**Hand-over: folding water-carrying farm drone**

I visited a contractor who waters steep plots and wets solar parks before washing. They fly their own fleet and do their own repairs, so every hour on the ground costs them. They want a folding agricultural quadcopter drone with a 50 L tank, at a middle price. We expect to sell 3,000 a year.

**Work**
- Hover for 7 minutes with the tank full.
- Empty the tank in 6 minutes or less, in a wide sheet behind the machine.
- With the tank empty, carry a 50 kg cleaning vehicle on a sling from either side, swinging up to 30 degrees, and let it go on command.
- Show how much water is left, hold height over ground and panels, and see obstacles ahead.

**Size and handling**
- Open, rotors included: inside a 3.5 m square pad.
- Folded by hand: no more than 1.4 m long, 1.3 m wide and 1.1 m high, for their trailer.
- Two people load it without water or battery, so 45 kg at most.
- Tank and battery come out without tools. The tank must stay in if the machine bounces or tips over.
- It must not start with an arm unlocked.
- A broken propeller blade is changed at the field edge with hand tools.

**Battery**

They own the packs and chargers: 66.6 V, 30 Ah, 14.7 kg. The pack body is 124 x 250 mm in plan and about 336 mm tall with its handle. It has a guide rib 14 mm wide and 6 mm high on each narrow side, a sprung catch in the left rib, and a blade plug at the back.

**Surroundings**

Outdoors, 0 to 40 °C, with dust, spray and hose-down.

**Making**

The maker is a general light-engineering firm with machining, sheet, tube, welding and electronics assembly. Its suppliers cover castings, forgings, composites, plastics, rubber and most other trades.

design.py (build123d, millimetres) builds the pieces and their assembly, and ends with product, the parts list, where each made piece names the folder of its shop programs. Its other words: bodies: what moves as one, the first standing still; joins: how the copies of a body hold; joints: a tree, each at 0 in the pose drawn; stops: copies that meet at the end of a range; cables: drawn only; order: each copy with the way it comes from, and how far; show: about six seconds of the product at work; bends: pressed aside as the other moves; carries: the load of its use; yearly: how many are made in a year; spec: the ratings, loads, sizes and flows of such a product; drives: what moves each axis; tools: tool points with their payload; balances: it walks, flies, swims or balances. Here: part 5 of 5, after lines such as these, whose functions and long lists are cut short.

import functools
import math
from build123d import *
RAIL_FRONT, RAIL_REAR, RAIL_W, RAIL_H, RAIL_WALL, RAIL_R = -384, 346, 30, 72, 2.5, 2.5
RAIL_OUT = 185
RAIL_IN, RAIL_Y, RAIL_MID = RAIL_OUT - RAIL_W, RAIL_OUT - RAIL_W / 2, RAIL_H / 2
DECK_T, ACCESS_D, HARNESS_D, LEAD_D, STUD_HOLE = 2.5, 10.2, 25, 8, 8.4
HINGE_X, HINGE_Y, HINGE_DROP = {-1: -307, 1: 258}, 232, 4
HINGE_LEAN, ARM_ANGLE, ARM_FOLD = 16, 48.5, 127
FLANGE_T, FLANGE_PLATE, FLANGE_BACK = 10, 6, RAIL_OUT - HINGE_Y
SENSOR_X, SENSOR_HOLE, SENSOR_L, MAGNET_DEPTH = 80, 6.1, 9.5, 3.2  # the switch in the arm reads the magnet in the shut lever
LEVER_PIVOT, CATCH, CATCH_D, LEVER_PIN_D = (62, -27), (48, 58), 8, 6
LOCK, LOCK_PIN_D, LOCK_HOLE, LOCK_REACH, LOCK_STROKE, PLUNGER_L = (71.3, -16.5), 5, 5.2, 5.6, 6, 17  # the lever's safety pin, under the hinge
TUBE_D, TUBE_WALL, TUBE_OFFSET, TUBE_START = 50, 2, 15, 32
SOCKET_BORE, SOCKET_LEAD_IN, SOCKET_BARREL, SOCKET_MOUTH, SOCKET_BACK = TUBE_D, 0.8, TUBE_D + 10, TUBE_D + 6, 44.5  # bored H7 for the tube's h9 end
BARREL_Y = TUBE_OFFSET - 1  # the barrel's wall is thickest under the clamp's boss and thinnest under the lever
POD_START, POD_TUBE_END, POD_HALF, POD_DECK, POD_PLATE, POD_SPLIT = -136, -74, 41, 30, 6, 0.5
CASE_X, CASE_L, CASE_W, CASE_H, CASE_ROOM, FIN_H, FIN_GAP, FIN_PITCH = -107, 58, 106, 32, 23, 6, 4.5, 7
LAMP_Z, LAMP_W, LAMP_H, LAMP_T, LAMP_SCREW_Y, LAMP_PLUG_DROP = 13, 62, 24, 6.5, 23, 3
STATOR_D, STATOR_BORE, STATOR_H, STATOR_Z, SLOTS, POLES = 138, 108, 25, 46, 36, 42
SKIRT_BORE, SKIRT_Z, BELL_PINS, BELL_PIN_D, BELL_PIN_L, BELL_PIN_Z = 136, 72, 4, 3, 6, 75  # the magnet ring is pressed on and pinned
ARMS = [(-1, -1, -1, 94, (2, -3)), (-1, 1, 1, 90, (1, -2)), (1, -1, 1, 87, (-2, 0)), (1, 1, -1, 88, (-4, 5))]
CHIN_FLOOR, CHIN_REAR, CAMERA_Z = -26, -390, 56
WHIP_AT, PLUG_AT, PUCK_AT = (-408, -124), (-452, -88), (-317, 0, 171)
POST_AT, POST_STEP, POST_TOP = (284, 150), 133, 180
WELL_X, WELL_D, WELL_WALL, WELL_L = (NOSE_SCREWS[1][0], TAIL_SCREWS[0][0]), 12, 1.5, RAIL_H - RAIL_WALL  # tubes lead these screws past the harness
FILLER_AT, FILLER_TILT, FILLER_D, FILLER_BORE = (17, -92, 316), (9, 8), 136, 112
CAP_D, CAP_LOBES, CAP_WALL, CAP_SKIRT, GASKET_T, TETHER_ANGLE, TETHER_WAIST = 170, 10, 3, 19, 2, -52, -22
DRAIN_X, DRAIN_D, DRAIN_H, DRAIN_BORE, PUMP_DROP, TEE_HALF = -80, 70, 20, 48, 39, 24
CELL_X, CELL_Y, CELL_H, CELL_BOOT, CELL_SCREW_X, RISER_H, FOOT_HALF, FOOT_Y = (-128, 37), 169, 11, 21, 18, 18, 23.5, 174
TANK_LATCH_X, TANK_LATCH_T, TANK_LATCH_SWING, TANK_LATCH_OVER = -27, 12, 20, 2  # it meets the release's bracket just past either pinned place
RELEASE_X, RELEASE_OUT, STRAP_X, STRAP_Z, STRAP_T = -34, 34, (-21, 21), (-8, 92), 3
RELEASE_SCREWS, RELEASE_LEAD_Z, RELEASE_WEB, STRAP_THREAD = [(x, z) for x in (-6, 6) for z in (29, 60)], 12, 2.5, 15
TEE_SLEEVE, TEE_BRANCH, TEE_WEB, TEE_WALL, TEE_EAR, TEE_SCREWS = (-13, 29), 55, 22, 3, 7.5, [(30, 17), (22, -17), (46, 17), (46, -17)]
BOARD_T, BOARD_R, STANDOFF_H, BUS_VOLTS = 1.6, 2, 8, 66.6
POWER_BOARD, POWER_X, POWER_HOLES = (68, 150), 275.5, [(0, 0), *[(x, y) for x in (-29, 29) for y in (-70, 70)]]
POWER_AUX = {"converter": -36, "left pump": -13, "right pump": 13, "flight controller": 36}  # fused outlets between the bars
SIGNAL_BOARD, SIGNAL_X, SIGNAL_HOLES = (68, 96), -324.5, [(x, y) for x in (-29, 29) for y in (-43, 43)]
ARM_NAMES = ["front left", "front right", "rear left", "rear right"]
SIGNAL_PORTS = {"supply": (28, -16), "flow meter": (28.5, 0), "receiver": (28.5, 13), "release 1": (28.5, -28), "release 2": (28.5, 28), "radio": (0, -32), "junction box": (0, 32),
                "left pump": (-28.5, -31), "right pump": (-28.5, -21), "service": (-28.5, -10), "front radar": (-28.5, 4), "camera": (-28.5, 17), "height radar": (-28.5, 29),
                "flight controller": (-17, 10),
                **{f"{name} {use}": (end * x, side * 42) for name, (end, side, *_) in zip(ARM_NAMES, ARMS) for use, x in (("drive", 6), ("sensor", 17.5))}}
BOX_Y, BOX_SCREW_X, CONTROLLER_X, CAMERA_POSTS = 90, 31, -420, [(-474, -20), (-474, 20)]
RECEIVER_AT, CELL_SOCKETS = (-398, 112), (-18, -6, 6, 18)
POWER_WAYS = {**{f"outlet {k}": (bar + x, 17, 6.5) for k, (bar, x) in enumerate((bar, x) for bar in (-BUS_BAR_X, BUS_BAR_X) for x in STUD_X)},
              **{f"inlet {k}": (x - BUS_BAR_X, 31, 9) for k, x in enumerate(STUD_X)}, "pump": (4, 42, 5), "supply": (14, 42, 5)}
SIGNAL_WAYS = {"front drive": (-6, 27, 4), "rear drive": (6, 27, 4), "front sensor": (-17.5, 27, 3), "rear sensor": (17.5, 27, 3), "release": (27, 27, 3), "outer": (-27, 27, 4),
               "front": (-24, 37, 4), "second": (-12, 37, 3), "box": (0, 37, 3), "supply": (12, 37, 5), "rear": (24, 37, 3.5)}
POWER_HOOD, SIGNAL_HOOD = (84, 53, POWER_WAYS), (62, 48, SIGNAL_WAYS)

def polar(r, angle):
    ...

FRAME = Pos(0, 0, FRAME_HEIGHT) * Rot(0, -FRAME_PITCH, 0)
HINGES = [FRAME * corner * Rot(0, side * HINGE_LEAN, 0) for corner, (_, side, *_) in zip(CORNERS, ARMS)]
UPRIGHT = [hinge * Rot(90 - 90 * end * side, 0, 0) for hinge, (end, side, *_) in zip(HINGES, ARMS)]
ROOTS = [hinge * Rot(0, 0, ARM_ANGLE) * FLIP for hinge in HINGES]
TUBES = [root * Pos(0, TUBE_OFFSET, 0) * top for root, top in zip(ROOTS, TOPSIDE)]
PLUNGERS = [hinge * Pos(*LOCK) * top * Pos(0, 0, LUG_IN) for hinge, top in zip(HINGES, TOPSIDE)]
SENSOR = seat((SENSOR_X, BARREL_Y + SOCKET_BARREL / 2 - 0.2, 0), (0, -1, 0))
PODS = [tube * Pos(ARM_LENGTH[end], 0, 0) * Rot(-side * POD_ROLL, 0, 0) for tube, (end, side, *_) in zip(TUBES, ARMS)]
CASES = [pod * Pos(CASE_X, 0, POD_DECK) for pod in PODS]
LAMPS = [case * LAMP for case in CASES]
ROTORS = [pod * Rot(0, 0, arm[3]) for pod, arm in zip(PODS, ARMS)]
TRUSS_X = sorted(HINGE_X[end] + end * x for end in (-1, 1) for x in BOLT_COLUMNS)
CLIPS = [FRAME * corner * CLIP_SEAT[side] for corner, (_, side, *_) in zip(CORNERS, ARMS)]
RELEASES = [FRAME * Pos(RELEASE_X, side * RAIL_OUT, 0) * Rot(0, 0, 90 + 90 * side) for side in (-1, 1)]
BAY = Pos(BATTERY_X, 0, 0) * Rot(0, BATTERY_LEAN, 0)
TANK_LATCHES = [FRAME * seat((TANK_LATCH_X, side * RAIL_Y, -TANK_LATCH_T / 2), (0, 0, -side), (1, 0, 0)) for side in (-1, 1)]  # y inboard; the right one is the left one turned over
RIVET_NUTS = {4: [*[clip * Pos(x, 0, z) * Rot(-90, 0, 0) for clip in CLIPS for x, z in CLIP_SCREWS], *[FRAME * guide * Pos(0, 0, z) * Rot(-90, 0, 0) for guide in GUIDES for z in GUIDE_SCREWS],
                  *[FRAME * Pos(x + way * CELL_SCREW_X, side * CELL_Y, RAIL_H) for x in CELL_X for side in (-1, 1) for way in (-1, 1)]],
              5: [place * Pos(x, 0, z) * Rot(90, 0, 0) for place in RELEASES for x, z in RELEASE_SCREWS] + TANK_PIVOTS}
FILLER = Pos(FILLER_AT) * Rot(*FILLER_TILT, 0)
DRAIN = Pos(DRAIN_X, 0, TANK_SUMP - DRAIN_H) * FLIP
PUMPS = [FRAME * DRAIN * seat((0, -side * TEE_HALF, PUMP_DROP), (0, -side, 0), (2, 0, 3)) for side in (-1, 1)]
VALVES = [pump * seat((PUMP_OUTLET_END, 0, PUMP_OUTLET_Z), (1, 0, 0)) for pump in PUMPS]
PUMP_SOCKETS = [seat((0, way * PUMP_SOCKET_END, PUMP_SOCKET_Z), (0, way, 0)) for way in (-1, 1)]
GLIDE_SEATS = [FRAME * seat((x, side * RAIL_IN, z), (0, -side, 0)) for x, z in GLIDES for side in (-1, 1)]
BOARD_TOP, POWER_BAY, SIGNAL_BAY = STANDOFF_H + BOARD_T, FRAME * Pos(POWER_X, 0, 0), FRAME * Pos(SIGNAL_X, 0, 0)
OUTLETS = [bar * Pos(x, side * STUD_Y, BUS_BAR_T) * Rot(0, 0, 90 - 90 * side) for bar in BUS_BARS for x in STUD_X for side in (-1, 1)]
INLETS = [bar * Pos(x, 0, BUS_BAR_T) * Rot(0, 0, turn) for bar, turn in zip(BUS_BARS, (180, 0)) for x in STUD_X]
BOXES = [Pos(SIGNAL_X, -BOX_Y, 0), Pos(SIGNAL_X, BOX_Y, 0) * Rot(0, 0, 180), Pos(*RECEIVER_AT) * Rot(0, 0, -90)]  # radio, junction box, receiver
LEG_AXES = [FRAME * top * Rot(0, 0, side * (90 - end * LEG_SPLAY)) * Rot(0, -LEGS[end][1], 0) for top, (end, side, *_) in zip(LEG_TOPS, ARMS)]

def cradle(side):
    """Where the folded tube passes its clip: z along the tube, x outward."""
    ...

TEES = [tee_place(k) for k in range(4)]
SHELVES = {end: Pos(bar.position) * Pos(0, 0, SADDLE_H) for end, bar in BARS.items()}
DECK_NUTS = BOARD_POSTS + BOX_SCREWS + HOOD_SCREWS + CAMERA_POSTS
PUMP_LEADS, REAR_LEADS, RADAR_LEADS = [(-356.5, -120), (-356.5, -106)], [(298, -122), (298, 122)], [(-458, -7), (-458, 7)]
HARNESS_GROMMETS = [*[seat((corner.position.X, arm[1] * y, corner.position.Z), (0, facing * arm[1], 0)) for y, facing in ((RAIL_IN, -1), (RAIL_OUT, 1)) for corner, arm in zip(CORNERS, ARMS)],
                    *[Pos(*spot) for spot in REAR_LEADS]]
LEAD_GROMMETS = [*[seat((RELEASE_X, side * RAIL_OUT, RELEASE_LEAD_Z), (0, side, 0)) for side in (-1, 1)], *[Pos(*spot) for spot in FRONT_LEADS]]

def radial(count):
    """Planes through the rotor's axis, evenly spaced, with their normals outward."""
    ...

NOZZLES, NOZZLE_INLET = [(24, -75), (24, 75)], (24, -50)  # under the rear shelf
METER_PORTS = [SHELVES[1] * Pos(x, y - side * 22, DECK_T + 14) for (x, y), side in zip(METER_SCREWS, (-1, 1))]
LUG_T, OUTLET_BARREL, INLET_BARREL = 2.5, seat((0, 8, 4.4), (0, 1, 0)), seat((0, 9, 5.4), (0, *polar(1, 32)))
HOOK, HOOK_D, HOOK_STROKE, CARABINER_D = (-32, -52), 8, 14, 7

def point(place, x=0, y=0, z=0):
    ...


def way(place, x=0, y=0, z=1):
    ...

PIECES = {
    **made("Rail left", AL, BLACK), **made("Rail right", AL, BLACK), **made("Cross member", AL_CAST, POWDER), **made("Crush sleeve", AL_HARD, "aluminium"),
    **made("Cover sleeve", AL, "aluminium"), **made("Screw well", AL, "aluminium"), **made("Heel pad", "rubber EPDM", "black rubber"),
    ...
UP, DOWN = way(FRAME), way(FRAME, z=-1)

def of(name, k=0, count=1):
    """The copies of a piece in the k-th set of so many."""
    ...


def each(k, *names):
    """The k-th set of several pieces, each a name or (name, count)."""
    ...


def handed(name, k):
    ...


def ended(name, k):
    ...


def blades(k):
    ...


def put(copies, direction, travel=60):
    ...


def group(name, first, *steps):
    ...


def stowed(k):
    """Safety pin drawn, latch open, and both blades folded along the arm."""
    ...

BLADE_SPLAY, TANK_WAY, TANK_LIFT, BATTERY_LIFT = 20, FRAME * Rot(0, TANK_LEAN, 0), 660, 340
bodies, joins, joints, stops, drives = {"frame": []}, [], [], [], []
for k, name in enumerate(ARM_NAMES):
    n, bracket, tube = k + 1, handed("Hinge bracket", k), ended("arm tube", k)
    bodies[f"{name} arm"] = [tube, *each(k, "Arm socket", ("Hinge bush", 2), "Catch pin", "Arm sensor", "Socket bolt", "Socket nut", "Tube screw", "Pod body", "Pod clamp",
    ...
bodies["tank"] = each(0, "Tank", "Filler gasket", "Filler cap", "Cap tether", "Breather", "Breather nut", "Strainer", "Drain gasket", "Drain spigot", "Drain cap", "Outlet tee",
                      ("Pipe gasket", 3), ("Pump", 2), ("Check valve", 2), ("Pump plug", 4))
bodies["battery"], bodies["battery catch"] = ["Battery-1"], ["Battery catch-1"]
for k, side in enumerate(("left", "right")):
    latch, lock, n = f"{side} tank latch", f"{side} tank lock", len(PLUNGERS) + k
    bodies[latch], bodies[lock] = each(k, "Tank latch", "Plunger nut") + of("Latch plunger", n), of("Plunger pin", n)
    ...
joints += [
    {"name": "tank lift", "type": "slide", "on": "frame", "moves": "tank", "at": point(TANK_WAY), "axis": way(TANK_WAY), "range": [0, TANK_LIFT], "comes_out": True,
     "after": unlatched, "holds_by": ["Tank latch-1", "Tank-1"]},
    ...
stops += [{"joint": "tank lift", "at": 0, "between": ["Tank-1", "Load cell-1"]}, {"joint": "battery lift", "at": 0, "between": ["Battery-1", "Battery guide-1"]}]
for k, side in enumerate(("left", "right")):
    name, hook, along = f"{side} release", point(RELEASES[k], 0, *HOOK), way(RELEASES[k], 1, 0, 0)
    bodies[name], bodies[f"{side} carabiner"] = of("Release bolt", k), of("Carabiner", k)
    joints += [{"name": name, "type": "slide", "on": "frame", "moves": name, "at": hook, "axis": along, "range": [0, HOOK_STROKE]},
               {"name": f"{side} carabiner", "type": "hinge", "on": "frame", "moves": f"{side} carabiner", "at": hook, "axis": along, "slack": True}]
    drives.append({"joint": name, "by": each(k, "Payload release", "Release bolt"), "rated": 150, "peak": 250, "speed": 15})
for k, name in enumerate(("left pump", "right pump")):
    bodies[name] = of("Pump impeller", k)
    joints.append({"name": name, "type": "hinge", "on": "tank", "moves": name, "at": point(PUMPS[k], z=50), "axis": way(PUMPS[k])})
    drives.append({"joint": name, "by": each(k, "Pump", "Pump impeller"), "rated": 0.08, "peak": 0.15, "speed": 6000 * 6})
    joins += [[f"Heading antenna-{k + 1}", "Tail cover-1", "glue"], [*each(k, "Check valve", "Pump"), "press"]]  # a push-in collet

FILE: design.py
joins += [["Damping pad-1", "Front deck-1", "glue"], ["Flight controller-1", "Damping pad-1", "glue"], ["Strainer-1", "Tank-1", "press"], ["Keeper pin-1", "Battery guide-1", "press"],
          ["Power gasket-1", "Rear deck-1", "glue"], ["Signal gasket-1", "Front deck-1", "glue"], *[[f"Bus bar-{n}", "Power board-1", "solder"] for n in (1, 2)],
          *[[f"{bay} seal-{n}", f"{bay} gasket-1", "glue"] for bay in ("Power", "Signal") for n in (1, 2)],
          *[[f"Terminal stud-{k + 1}", f"Bus bar-{1 + ((POWER_BAY.inverse() * place).position.X > 0)}", "press"] for k, place in enumerate(OUTLETS + INLETS)],
          *[[f"Harness grommet-{k + 1}", handed("Rail", k % 2), "snap"] for k in range(8)], *[[f"Harness grommet-{n}", "Rear deck-1", "snap"] for n in (9, 10)],
          *[[f"Lead grommet-{k + 1}", handed("Rail", k), "snap"] for k in range(2)], *[[f"Lead grommet-{n}", "Front deck-1", "snap"] for n in range(3, len(LEAD_GROMMETS) + 1)],
          *[[f"Rivet nut M{d}-{k + 1}", handed("Rail", place.position.Y > 0), "stake"] for d, places in RIVET_NUTS.items() for k, place in enumerate(places)],
          *[[f"Deck nut-{k + 1}", ended("deck", 2 * (x > 0)), "press"] for k, (x, _) in enumerate(DECK_NUTS)],
          *[[f"Shelf nut-{k + 1}", ended("shelf", 2 * (k > 1)), "press"] for k in range(6)]]

# ---- Order of assembly: centre frame, landing gear, fittings, electronics, covers, arms, tank, propellers, battery
order = [{"put": ["Rail left-1"]}, put(of("Cross member", 0, 4), [0, 1, 0]), put("Rail right-1", [0, 1, 0])]
order += [put(of("Crush sleeve", k, 4)[column:column + 2], way(FRAME, end, 0, 0), 130) for k, (end, *_) in enumerate(ARMS) for column in (0, 2)]
order += [put(of("Screw well", 0, 4), DOWN, 80), *[put(of("Tank glide", k), way(place), 20) for k, place in enumerate(GLIDE_SEATS)]]
order += [put(of(f"Rivet nut M{d}", k), way(place), 20) for d, places in RIVET_NUTS.items() for k, place in enumerate(places)]
for end, deck in ((-1, "Front deck"), (1, "Rear deck")):
    order += [group(deck.lower(), f"{deck}-1", put([f"Deck nut-{k + 1}" for k, (x, _) in enumerate(DECK_NUTS) if x * end > 0], DOWN)), put(f"@{deck.lower()}", DOWN)]
order.append(put(of("Deck screw", 0, 8), DOWN))
order += [put(of(name, k), way(FRAME * place), 20) for name, places in (("Harness grommet", HARNESS_GROMMETS), ("Lead grommet", LEAD_GROMMETS)) for k, place in enumerate(places)]
for k, (end, side, *_) in enumerate(ARMS):
    order.append(group(f"bracket {k + 1}", handed("Hinge bracket", k), put(of("Bracket dowel", k, 2), [0, -side, 0]), put(of("Heel pad", k), [0, side, 0], 80)))
    order += [put(copies, [0, side, 0], 100) for copies in (f"@bracket {k + 1}", each(k, ("Long frame bolt", 2), ("Frame bolt", 2)))]
for s in (0, 1):
    legs = [step for k in (s, s + 2) for step in (put(ended("leg clamp", k), way(LEG_AXES[k]), 340), put(handed(("Front", "Rear")[k // 2] + " leg socket", s), way(LEG_AXES[k])),
                                                  put(of("Leg bolt", k), way(LEG_AXES[k], 0, -1, 0)), put(of("Leg nut", k), way(LEG_AXES[k], 0, 1, 0), 30))]
    order += [group(f"hoop {s + 1}", handed("Hoop", s), {"put": of("Foot", s, 2), "along": handed("Hoop", s)}, *legs)]
order += [group("landing gear", "@hoop 1", put(["Front cross bar-1", "Rear cross bar-1"], [0, 1, 0]), put("@hoop 2", [0, 1, 0])), put("@landing gear", DOWN)]
order += [put(of("Leg screw", 0, 8) + of("Inner leg screw", 0, 4), UP, 100), *[put(of("Leg clamp screw", k, len(TEE_SCREWS)), way(TEES[k], 0, 1, 0), 25) for k in range(4)],
          put(of("Saddle", 0, 4), [0, 0, 1], 20), put(of("Saddle cap", 0, 4), [0, 0, -1]), put(of("Saddle cap screw", 0, 8), [0, 0, -1]),
          group("front shelf", "Front shelf-1", put(of("Shelf nut", 0, 2), [0, 0, -1])), group("rear shelf", "Rear shelf-1", put(of("Shelf nut", 0, 6)[2:], [0, 0, -1])),
          put("@front shelf", [0, 0, 1], 20), put("@rear shelf", [0, 0, 1], 20), put(of("Saddle screw", 0, 8), [0, 0, 1], 20),
          put(of("Nozzle", 0, 2), [0, 0, -1], 20), put(of("Nozzle nut", 0, 2), [0, 0, 1], 20),
          put(["Height radar-1", "Converter-1", "Flow meter-1"], [0, 0, 1]), put(of("Shelf screw", 0, 6), [0, 0, 1], 20)]
for k, (end, side, *_) in enumerate(ARMS):
    order += [put(handed("Arm clip", k), [0, side, 0]), put(of("Clip screw", k, 4), [0, side, 0], 110), put(of("Clip liner", k), way(CLIPS[k] * cradle(side).location, 1, 0, 0))]
for s, side in enumerate((-1, 1)):
    order += [group(f"release {s + 1}", f"Release bracket-{s + 1}", put(each(s, "Payload release", "Release bolt"), DOWN), put(of("Release back screw", s, 2), [0, -side, 0])),
              *[put(copies, [0, side, 0], 110) for copies in (f"@release {s + 1}", of("Release screw", s, 4), of("Release strap", s, 2), of("Strap screw", s, 4))], put(of("Strap nut", s, 2), [0, -side, 0], 20),
              {**put(of("Carabiner", s), DOWN), "aside": {f"Release bolt-{s + 1}": [HOOK_STROKE * v for v in way(RELEASES[s], 1, 0, 0)]}}]
order += [group("left guide", "Battery guide-1", put("Keeper pin-1", way(FRAME * BAY, 1, 0, 0))), put("@left guide", [0, 1, 0]), put("Battery guide-2", [0, -1, 0]),
          *[put(of("Guide screw", s, 2), [0, -side, 0]) for s, side in enumerate((-1, 1))],
          *[group(f"bus bar {n}", f"Bus bar-{n}", put(of("Terminal stud", n - 1, 4) + of("Terminal stud", n + 3, 2), DOWN)) for n in (1, 2)],
          group("power board", "Power board-1", put("@bus bar 1", UP), put("@bus bar 2", UP))]
# The battery's socket hangs aside on its leads until the terminal nuts are tight and the hood is on
order += [put(copies, UP, 130) for copies in (
    ["Radio-1", "Junction box-1", "Satellite receiver-1", "Damping pad-1", "Power gasket-1", "Signal gasket-1", *each(0, ("Tank cradle", 2), ("Board spacer", 9), ("Camera spacer", 2))],
    "@power board", ["Signal board-1", "Flight controller-1", "Camera-1", *each(0, ("Load cell", 4), ("Drive lug", 8), ("Battery lug", 4))],
    each(0, ("Front cell screw", 4), ("Rear cell screw", 4), ("Board screw", 9), ("Box screw", 6), ("Camera screw", 2), ("Terminal nut", 12)),
    each(0, ("Power seal", 2), ("Signal seal", 2)), ["Power hood-1", "Signal hood-1"], of("Hood screw", 0, 8), "Battery socket-1", of("Battery socket screw", 0, 2))]
order += [group("chin", "Chin-1", put(["Whip antenna-1", "Service plug-1"], DOWN), put(of("Chin nut", 0, 2), UP, 130)), put("@chin", way(FRAME, -1, 0, 0), 140),
          put(of("Chin screw", 0, 2), UP, 120), put("Front radar-1", DOWN), put(of("Radar screw", 0, 2), UP, 140),
          group("nose", "Nose cover-1", put("Satellite antenna-1", UP), put("Antenna nut-1", DOWN, 130)), put("@nose", UP),
          group("tail", "Tail cover-1", put(of("Heading antenna", 0, 2), DOWN, 170)), put(of("Cover sleeve", 0, 2), UP), put("@tail", UP, 110),
          put(each(0, ("Cover screw", 6), ("Long cover screw", 2)), DOWN, 115)]
for k, name in enumerate(ARM_NAMES):
    n, up, down, above, below = k + 1, way(PODS[k]), way(PODS[k], z=-1), way(UPRIGHT[k]), way(UPRIGHT[k], z=-1)
    bearings = [[f"Bearing outer ring-{2 * k + b}", f"Bearing inner ring-{2 * k + b}"] for b in (1, 2)]
    order += [
        group(f"{name} bell", f"Rotor bell-{n}", put(of("Rotor shaft", k), down), put(of("Motor rotor", k), down),
              *[put(pin, way(ROTORS[k] * plane.location), 10) for pin, plane in zip(of("Bell pin", k, BELL_PINS), radial(BELL_PINS))], put(bearings[1], down), put(of("Bearing spacer", k), down)),
        group(f"{name} motor", f"Stator carrier-{n}", put(bearings[0], down), put(of("Preload washer", k), up), put(of("Motor stator", k), up), put(f"@{name} bell", up),
              put(of("Shaft retainer", k), down), put(of("Retainer screw", k), down)),
        group(f"{name} controller", f"Controller case-{n}", put(of("Speed controller", k), down),
              *[put(each(k, piece), way(LAMPS[k])) for piece in ("Lamp board", ("Lamp screw", 2), "Lamp lens")]),
        group(f"{name} pod", f"Pod body-{n}", put(of("Pod collar", k), up), put(of("Collar screw", k, 2), up), put(f"@{name} motor", up), put(of("Motor screw", k, 4), down),
              put(f"@{name} controller", up, 80), put(of("Case screw", k, 4), down)),
        group(f"{name} arm", f"Arm socket-{n}", put(f"Hinge bush-{2 * n - 1}", above), put(f"Hinge bush-{2 * n}", below), put(of("Catch pin", k), above, 80),
              put(of("Pin sleeve", k), way(ROOTS[k], -1, 0, 0)),
              put(ended("arm tube", k), way(TUBES[k], 1, 0, 0), 80), put(of("Arm sensor", k), way(ROOTS[k], 0, 1, 0), 30),
              put(each(k, "Tube screw", "Socket bolt"), above), put(of("Socket nut", k), below), put(f"@{name} pod", up),
              *[put(each(k, *pieces), down, 80) for pieces in (["Pod clamp"], [("Pod clamp screw", 4)], ["Pod guard"], [("Guard screw", 2), "Pod tube screw"])]),
        put(f"@{name} arm", way(HINGES[k], 0, 1, 0), 90), put(of("Hinge pin", k), above, 120), put(of("Hinge nut", k), below, 25),
        group(f"{name} latch", f"Latch lever-{n}", put(of("Sensor magnet", k), way(ROOTS[k], 0, -1, 0)),
              put(f"Wave washer-{2 * n - 1}", way(HINGES[k])), put(f"Wave washer-{2 * n}", way(HINGES[k], z=-1))),
        {**put(f"@{name} latch", way(HINGES[k], 1, 0, 0), 40), "turn": {"at": point(HINGES[k], *LEVER_PIVOT), "axis": way(ROOTS[k]), "angle": 40}},
        put(of("Lever pin", k), above, 80), put(each(k, "Latch plunger", "Plunger pin"), below, 30)]
order += [group("tank", "Tank-1", *[put(f"{piece}-1", DOWN, 80) for piece in ("Strainer", "Drain gasket", "Drain spigot", "Drain cap", "Pipe gasket", "Outlet tee")],
                *[put(copies, way(PUMPS[k]), 140) for k in (0, 1) for copies in (of("Pipe gasket", k + 1), each(k, "Pump", "Pump impeller"))],
                *[put(of("Check valve", k), way(VALVES[k]), 20) for k in (0, 1)]), put("@tank", way(TANK_WAY), TANK_LIFT),
          *[put(of("Pump plug", 2 * k + b), way(PUMPS[k] * place), 12) for k in (0, 1) for b, place in enumerate(PUMP_SOCKETS)],
          group("filler cap", "Filler cap-1", put("Cap tether-1", way(FRAME * FILLER)), put("Breather-1", way(FRAME * FILLER)),
                put(["Breather nut-1", "Filler gasket-1"], way(FRAME * FILLER, z=-1))), put("@filler cap", way(FRAME * FILLER))]
for k, side in enumerate(("left", "right")):
    past_screws = [[3 * v for v in way(TANK_LATCHES[k], 0, 1, 0)], [60 * v for v in DOWN]]  # it comes up open, inboard of the release's screw heads
    order += [group(f"{side} tank latch", f"Tank latch sleeve-{k + 1}", put(of("Tank latch washer", k), UP, 20), put(of("Tank latch", k), UP, 20)),
              {"put": [f"@{side} tank latch"], "path": past_screws, "turn": {"at": point(TANK_LATCHES[k]), "axis": way(TANK_LATCHES[k]), "angle": TANK_LATCH_SWING}},
              put(of("Tank latch screw", k), DOWN),
              group(f"{side} tank lock", f"Plunger nut-{k + 1}", put(each(len(PLUNGERS) + k, "Latch plunger", "Plunger pin"), DOWN, 30)), put(f"@{side} tank lock", DOWN, 30)]
for k in range(4):
    washers = of("Friction washer", k, 4)
    order += [put(copies, way(PODS[k])) for copies in (of("Hub bar", k), of("Hub screw", k, 4), each(k, ("Pivot sleeve", 2), ("Friction ring", 2)), washers[::2],
                                                       blades(k), washers[1::2], of("Hub plate", k), of("Pivot bolt", k, 2))]
order.append(put(["Battery-1", "Battery catch-1"], way(FRAME * BAY), BATTERY_LIFT))


def lead(d, finish, *corners, bend=None):
    """A cable through corners, each a point of the frame or (body, place, x, y, z), with bends of four diameters or of that radius. Each run moves with the corner before it."""
    corners = [c if isinstance(c[0], str) else ("frame", FRAME, *c) for c in corners]
    spots = [Vector(point(*c[1:])) for c in corners]
    runs = [b - a for a, b in zip(spots, spots[1:])]
    radii = [HARNESS_BEND if a[0] != b[0] else bend or 4 * d for a, b in zip(corners, corners[1:])]
    wants = [0, *[r * max(math.tan(math.radians(a.get_angle(b)) / 2), 0.2) for r, a, b in zip(radii, runs, runs[1:])], 0]
    room = [min(1, 0.98 * run.length / (wants[k] + wants[k + 1] or 1)) for k, run in enumerate(runs)]
    backs = [0, *[want * min(a, b) for want, a, b in zip(wants[1:], room, room[1:])], 0]
    through = [[corners[k][0], [round(v, 2) for v in spots[k + e] + run.normalized() * backs[k + e] * (1 - 2 * e)], [round(v, 4) for v in run.normalized()]]
               for k, run in enumerate(runs) for e in (0, 1)]
    return {"d": d, "finish": finish, "through": through}


def hanging(d, finish, *spots, on_tank=0, onward=()):
    """A hose or cable that hangs freely through points of the aircraft at rest, and is laid onward through corners."""
    spots = [Vector(s) for s in spots]
    runs = [(b - a).normalized() for a, b in zip(spots, spots[1:])]
    ways = [(a + b).normalized() for a, b in zip(runs[:1] + runs, runs + runs[-1:])]
    through = [["tank" if k < on_tank else "frame", list(spot), list(ways[k])] for k, spot in enumerate(spots)]
    return {"d": d, "finish": finish, "through": through + (lead(d, finish, *onward)["through"] if onward else [])}


def port(name, hole, side, out=22):
    """From a plug of the signal board up, across to that hole in the hood's seal, and out."""
    (x, y), (u, z, _), half = SIGNAL_PORTS[name], SIGNAL_WAYS[hole], SIGNAL_HOOD[0]
    across = [(SIGNAL_X + u, side * (half - 14), z)] * (u != x)
    return [(SIGNAL_X + x, y, BOARD_TOP), (SIGNAL_X + x, y, z), *across, (SIGNAL_X + u, side * (half + out), z)]

def fused(name, hole):
    """From a fused outlet of the power board up, and out through that hole in the nearer seal."""
    y, (u, z, _), half = POWER_AUX[name], POWER_WAYS[hole], POWER_HOOD[0]
    side = math.copysign(1, y)
    return [(POWER_X, y, BOARD_TOP), (POWER_X, y, z), *[(POWER_X - side * u, side * (half + out), z) for out in (-14, 14)]]


def lane(side, y, z):
    """Forward through a rail: in at the rear grommet, between the crush sleeves, inboard of the screw wells, and out at the front grommet."""
    rear, front = ([(HINGE_X[end] + 4 * end, side * across, (z + RAIL_MID + end * HINGE_DROP) / 2) for across in (138, RAIL_Y - 2)] for end in (1, -1))
    return [*rear, (WELL_X[1] + 12, side * y, z), (WELL_X[0] - 12, side * y, z), *reversed(front)]


def over_hinge(k, rise, loop=0):
    """Round the inside of the fold, so that the way is longest with the arm open and folding only slackens it."""
    arm, z = f"{ARM_NAMES[k]} arm", rise * ARMS[k][0] * ARMS[k][1]
    return [("frame", HINGES[k], 0, FLANGE_BACK + 7, z), (arm, ROOTS[k], -3, -26 - loop, -z), (arm, ROOTS[k], TUBE_START + 6, TUBE_OFFSET - 1, -z)]


# Rails
#   66.6 V (75.6 full), 190 A in hover, 650 A peak: battery (switch, fuse, protection) - blade socket - two 25 mm2 leads a pole - copper bus bars of 81 mm2 on the power board
#   12 V, 20 A: converter on the rear shelf, fed from the power board - lead in the left rail - keyed plug, fuse and clamp diode on the signal board - a resettable fuse for each branch
#   5 V, 0.5 A: regulator on the signal board
# Loads
#   Rotor motors: three phase leads from the pod's speed controller (60 A, 200 A peak), which has two 10 mm2 leads from studs of the bus bars
#   Throttle: a CAN bus that only the flight controller and the four drives share, and a PWM line to each drive as its back-up
#   Flight controller: 66.6 V from its own fused outlet of the power board through the right rail, and 12 V from the signal board as its back-up
#   Position lamps: 12 V lead from the speed controller.  Pumps: own controllers, 66.6 V from fused outlets of the power board, accessory CAN from the signal board
#   Radio, satellite receiver, camera, radars, flow meter, releases, service plug: 12 V and data, one lead each from the signal board
#   Arm sensors and junction box: 5 V from the signal board.  Load cells: junction box.  Antennas: coaxial leads to satellite receiver and radio; the puck has a data lead to the flight controller
#   There are no brakes, encoders or stop button: the radio disarms the drives, an arm that isn't open and latched blocks arming, and the battery's switch cuts the supply
RED, SHEATH, HOSE = "#b02018 rubber", "black rubber", "#dcd8cc plastic"
REAR_SHELF, HARNESS_BEND, POWER_LANE, SIGNAL_LANE = SHELVES[1], 21, RAIL_IN + 10.4, RAIL_IN + 5.2
cables = []
for k, lug in enumerate(INLETS):
    side, x, z = 2 * (k // 2) - 1, (FRAME.inverse() * lug).position.X, POWER_WAYS["inlet 0"][1]
    socket = [(TRUSS_X[2] + 9.5 + 11 * (k % 2), side * y, RAIL_H + 15) for y in (114, 40)]
    cables.append(lead(9, (RED, SHEATH)[k // 2], ("frame", lug * INLET_BARREL, 0, 0, 4), (x, side * 30, z), (x, side * 114, z), *socket, bend=27.5))
for k, (end, side, *_) in enumerate(ARMS):
    name, arm, station = ARM_NAMES[k], f"{ARM_NAMES[k]} arm", ("front", "rear")[end > 0]
    to_hinge = lambda z: [*reversed(lane(side, SIGNAL_LANE, z)[2:]), (HINGE_X[1], side * POWER_LANE, z)] if end > 0 else [(HINGE_X[-1], side * 140, RAIL_MID - HINGE_DROP)]
    for pole, (d, rise, y) in enumerate(((6.5, 7, -7), (6.5, -7, 7), (4, 0, 0))):  # plus, minus, throttle
        if pole < 2:
            lug, z = OUTLETS[4 * pole + k], RAIL_MID + rise * 0.48 if end < 0 else RAIL_MID + HINGE_DROP + rise
            along = [(HINGE_X[1] + 4, side * POWER_LANE, z), (HINGE_X[-1], side * POWER_LANE, z)] if end < 0 else []
            start = [*[("frame", lug * OUTLET_BARREL, 0, 0, run) for run in (4, 54)], (HINGE_X[1] + 2 - 2 * end, side * 132, z), *along]
        else:
            start = [*port(f"{name} drive", f"{station} drive", side, 40), *to_hinge(37.5)]
        cables.append(lead(d, SHEATH, *start, *over_hinge(k, rise), (arm, PODS[k], -200, y, -6), (arm, PODS[k], -98, y, -6), (arm, PODS[k], -95, y, POD_DECK + CASE_ROOM - 13), bend=3.2 * d))
    cables += [lead(4.5, SHEATH, *[(arm, PODS[k], x, y, z) for x, z in ((-86, POD_DECK + CASE_ROOM - 13), (-86, 4), (-58, 4), (-59, STATOR_Z - 3.5))]) for y in (-5.5, 0, 5.5)]
    cables += [lead(1.5, finish, *[(arm, CASES[k], x, y, LAMP_Z - LAMP_PLUG_DROP) for x in (-20, -CASE_L / 2)]) for finish, y in ((RED, -0.8), (SHEATH, 0.8))]
    cables.append(lead(3, SHEATH, *port(f"{name} sensor", f"{station} sensor", side, 40), *to_hinge(41.1), *over_hinge(k, 0, 5),
                       *[(arm, ROOTS[k] * SENSOR, 0, 0, z) for z in (BARREL_Y + SOCKET_BARREL / 2 - TUBE_OFFSET, SENSOR_L)]))
for s, side in enumerate((-1, 1)):
    for x, z, socket in zip(CELL_X, (RAIL_H, RAIL_H + RISER_H), CELL_SOCKETS[2 - 2 * s:]):
        over_hood = [(SIGNAL_X - socket, y, SIGNAL_HOOD[1] + 8) for y in (-100, BOX_Y + 48)] if side < 0 else []
        cables.append(lead(3, SHEATH, (x, side * CELL_Y, z - CELL_BOOT), (x, side * CELL_Y, 40), *lane(side, POWER_LANE, 43.8)[3:None if over_hood else -1], *over_hood,
                           *[(HINGE_X[-1] - 4, 146, 38)] * (side > 0), *[("frame", FRAME * BOXES[1], socket, y, 10) for y in (-48, -33)]))
    coax = [("frame", FRAME * BOXES[2], 12 * side, y, z) for y, z in ((-40, 34), (-40, 9), (-24, 9))]
    cables += [
        lead(3, SHEATH, *[(RELEASE_X, side * y, RELEASE_LEAD_Z) for y in (RAIL_OUT + RELEASE_WEB, POWER_LANE)], *lane(side, POWER_LANE, 28.2)[3:], *reversed(port(f"release {s + 1}", "release", side, 40))),
        lead(2.5, SHEATH, (POST_AT[0], side * POST_AT[1], POST_TOP - 60), (POST_AT[0], side * 140, 90), (HINGE_X[1] + 12, side * 124, 62), *lane(side, SIGNAL_LANE, 43.9),
             (-345, side * 100, 34), *[(-390, -100, 34), (-400, 124, 40)] * (side < 0), *coax)]
    # Before the tank is lifted out, the hoses are drawn from the check valves and the four plugs from the pumps
    meter, grommet = functools.partial(point, METER_PORTS[s]), (REAR_LEADS[s][0] + 6, REAR_LEADS[s][1])
    ahead, astern = sorted((PUMPS[s] * place for place in PUMP_SOCKETS), key=lambda place: place.position.X)
    swing = ([(102, -58, 40), (160, -100, 60), (205, -140, 110), (250, -185, 190), (285, -198, 296), (305, -203, 394), (318, -190, 470), (326, -135, 535), (326, -90, 505), (311, -62, 428), (331, -44, 388)]
             if side < 0 else [(104, 52, 46), (148, 58, 80), (162, 70, 200), (150, 60, 345), (265, 10, 381)])
    cables += [hanging(12, HOSE, *[point(VALVES[s], z=z) for z in (12, 27, 40)], *swing, meter(-52), meter(-36), on_tank=3),
               lead(12, HOSE, *[("frame", METER_PORTS[s], x, 0, 0) for x in (36, 78)],
                    *[("frame", REAR_SHELF * Pos(*NOZZLES[s]), x, 0, NOZZLE_INLET[1]) for x in (86, NOZZLE_INLET[0] - 14)], bend=38),
               hanging(5, SHEATH, *[point(astern, z=z) for z in (30, 42)], point(FRAME, 40, 30 + side * 45, -400), point(FRAME, 75, 50 + side * 20, -320), point(FRAME, 125, 20 + side * 20, -205),
                       point(FRAME, 250, side * 80, -175), point(FRAME, *grommet, -80), on_tank=2,
                       onward=[(*grommet, -30), (*grommet, 42), *reversed(fused(("left pump", "right pump")[s], "pump"))]),
               hanging(4, SHEATH, *[point(ahead, z=z) for z in (30, 42)], (-183, 70 * s - 160, 130), (-290, 20 * s - 160, 210), point(FRAME, *PUMP_LEADS[s], -160), on_tank=2,
                       onward=[*[(*PUMP_LEADS[s], z) for z in (-40, 27 + 10 * s)], *reversed(port(("left pump", "right pump")[s], ("outer", "front")[s], -1, 14))])]
TETHER = FRAME * FILLER * Rot(0, 0, TETHER_ANGLE)
lanyard = [point(TETHER, CAP_D / 2 + 5.5, 5.5, TETHER_WAIST), *[point(TETHER, *polar(FILLER_D / 2 + 2, a), -CAP_SKIRT - 0.7) for a in range(45, 316, 30)],
           point(TETHER, CAP_D / 2 + 5.5, -5.5, TETHER_WAIST)]
cables.append(hanging(1, "black fabric", *lanyard, on_tank=len(lanyard)))  # a cord from the cap's tether, tied round the neck
rear_x, rear_y = REAR_LEADS[0]
forward = lambda name, hole, side, out: [*port(name, hole, side, out), (TRUSS_X[0] - 22, side * (SIGNAL_HOOD[0] + out), 32)]
cables += [
    lead(5, SHEATH, ("frame", REAR_SHELF, -40, -65, -8), ("frame", REAR_SHELF, -40, -65, 40), (rear_x - 3, rear_y - 6, -90), (rear_x - 3, rear_y - 6, 42), *reversed(fused("converter", "supply"))),
    lead(5, SHEATH, ("frame", REAR_SHELF, -40, -85, -8), ("frame", REAR_SHELF, -40, -85, 40), (rear_x, rear_y + 7, -90), (rear_x, rear_y + 7, 32), *lane(-1, SIGNAL_LANE, 29.2),
         *reversed(port("supply", "supply", -1))),
    lead(3.5, SHEATH, ("frame", REAR_SHELF, 32, -44, DECK_T + 26), ("frame", REAR_SHELF, 32, -48, 70), (rear_x - 4, rear_y, -70), (rear_x - 4, rear_y, 28), *lane(-1, SIGNAL_LANE, 33.6),
         *reversed(port("flow meter", "rear", -1))),
    lead(5, SHEATH, *fused("flight controller", "supply"), *lane(1, SIGNAL_LANE, 29.2), (-345, 92, 44), (-385, 90, 44), (CONTROLLER_X - 10, 28, 50), (CONTROLLER_X - 10, 28, 25)),
    lead(5, SHEATH, *forward("flight controller", "supply", 1, 22), (CONTROLLER_X + 10, 20, 52), (CONTROLLER_X + 10, 20, 25)),
    lead(3.5, SHEATH, *port("receiver", "rear", 1, 34), (TRUSS_X[0] - 8, 98, 36), (*RECEIVER_AT, 36), (*RECEIVER_AT, 18)),
    lead(4, SHEATH, *forward("camera", "front", 1, 18), (-440, 0, CAMERA_Z), (-482, 0, CAMERA_Z)),
    lead(3, SHEATH, *forward("front radar", "second", 1, 26), (*RADAR_LEADS[0], 34), (*RADAR_LEADS[0], CHIN_FLOOR)),
    lead(3, SHEATH, *forward("service", "second", -1, 26), (*PLUG_AT, 30), (*PLUG_AT, CHIN_FLOOR + 9)),
    lead(4, SHEATH, *forward("height radar", "outer", 1, 30), (*RADAR_LEADS[1], 36), (*RADAR_LEADS[1], -19), (-412, 0, -13), (-412, 0, -70),
         ("frame", SHELVES[-1], -88, 0, 135), ("frame", SHELVES[-1], -64, 0, 60), ("frame", SHELVES[-1], -70, 0, 13)),
    lead(3, SHEATH, (*PUCK_AT[:2], PUCK_AT[2] - 9), (*PUCK_AT[:2], 120), (CONTROLLER_X, 0, 90), (CONTROLLER_X, 0, 25)),
    lead(2.5, SHEATH, (SIGNAL_X, -BOX_Y - 33, 8), (SIGNAL_X, -BOX_Y - 46, 10), (-350, -126, 40), (-385, -122, 44), (*WHIP_AT, 36), (*WHIP_AT, CHIN_FLOOR + 9)),
    *[lead(3, SHEATH, *port(name, "box", side), (SIGNAL_X, side * (SIGNAL_HOOD[0] + 22), z)) for name, side, z in (("radio", -1, 16), ("junction box", 1, 20))]]

# The front arms are folded first and opened last, which keeps the weight between the feet
folds = [[f"{name} fold" for name in pair] for pair in (ARM_NAMES[:2], ARM_NAMES[2:])]
locks, releases = [f"{name} lock" for name in ARM_NAMES], ["left release", "right release"]
packed = {joint: value for k in range(4) for joint, value in stowed(k).items() if joint not in locks}
flying = {**{f"{name} rotor": 1080 * arm[2] for name, arm in zip(ARM_NAMES, ARMS)}, "left pump": 2160, "right pump": 2160}

product = {
    "name": "Agricultural quadcopter drone, 50 L, fitted as a water carrier",
    "yearly": 3000,
    "pieces": PIECES, "bodies": bodies, "joins": joins, "joints": joints, "stops": stops, "drives": drives, "cables": cables, "order": order,
    "bends": [[f"Clip liner-{k + 1}", ended("arm tube", k)] for k in range(4)] + [each(k, "Heel pad", "Arm socket") for k in range(4)],
    "balances": True,
    "tools": [{"on": "Tank-1", "at": point(FRAME, DRAIN_X, 0, -60), "payload_kg": 50}],
    "carries": [{"on": ["Tank-1"], "newtons": 490}],
    "show": [{"move": {**flying, **dict.fromkeys(releases, HOOK_STROKE)}, "seconds": 2.5, "steady": True},
             {"move": {**dict.fromkeys(locks, LOCK_STROKE), **dict.fromkeys(releases, 0)}, "seconds": 0.3},
             {"move": {joint: value + flying.get(joint, 0) for joint, value in packed.items()}, "seconds": 0.7},
             *[{"move": dict.fromkeys(folds[pair], angle), "seconds": 0.7} for pair, angle in ((0, ARM_FOLD), (1, ARM_FOLD), (1, 0), (0, 0))],
             {"move": {joint: flying.get(joint, 0) for joint in packed}, "seconds": 0.7}, {"move": dict.fromkeys(locks, 0), "seconds": 0.2}],
    "spec": {"grams": 51400, "volts": BUS_VOLTS, "watts": 12700, "run_hours": 0.12, "use": "outdoor", "celsius": [0, 40], "rpm": 2000,
             "loads": [{"on": f"Payload release-{k + 1}", "newtons": 490, "at": point(place, 0, *HOOK), "way": way(place, 0, *polar(1, -120))} for k, place in enumerate(RELEASES)],  # swung 30 degrees outward
             "flows": [{"of": "water", "bar": 0.1, "in": point(FRAME * DRAIN, z=-20), "out": point(valve, z=10), "bore": 6} for valve in VALVES]}}  # the tank's head; each pump adds up to 0.7 bar
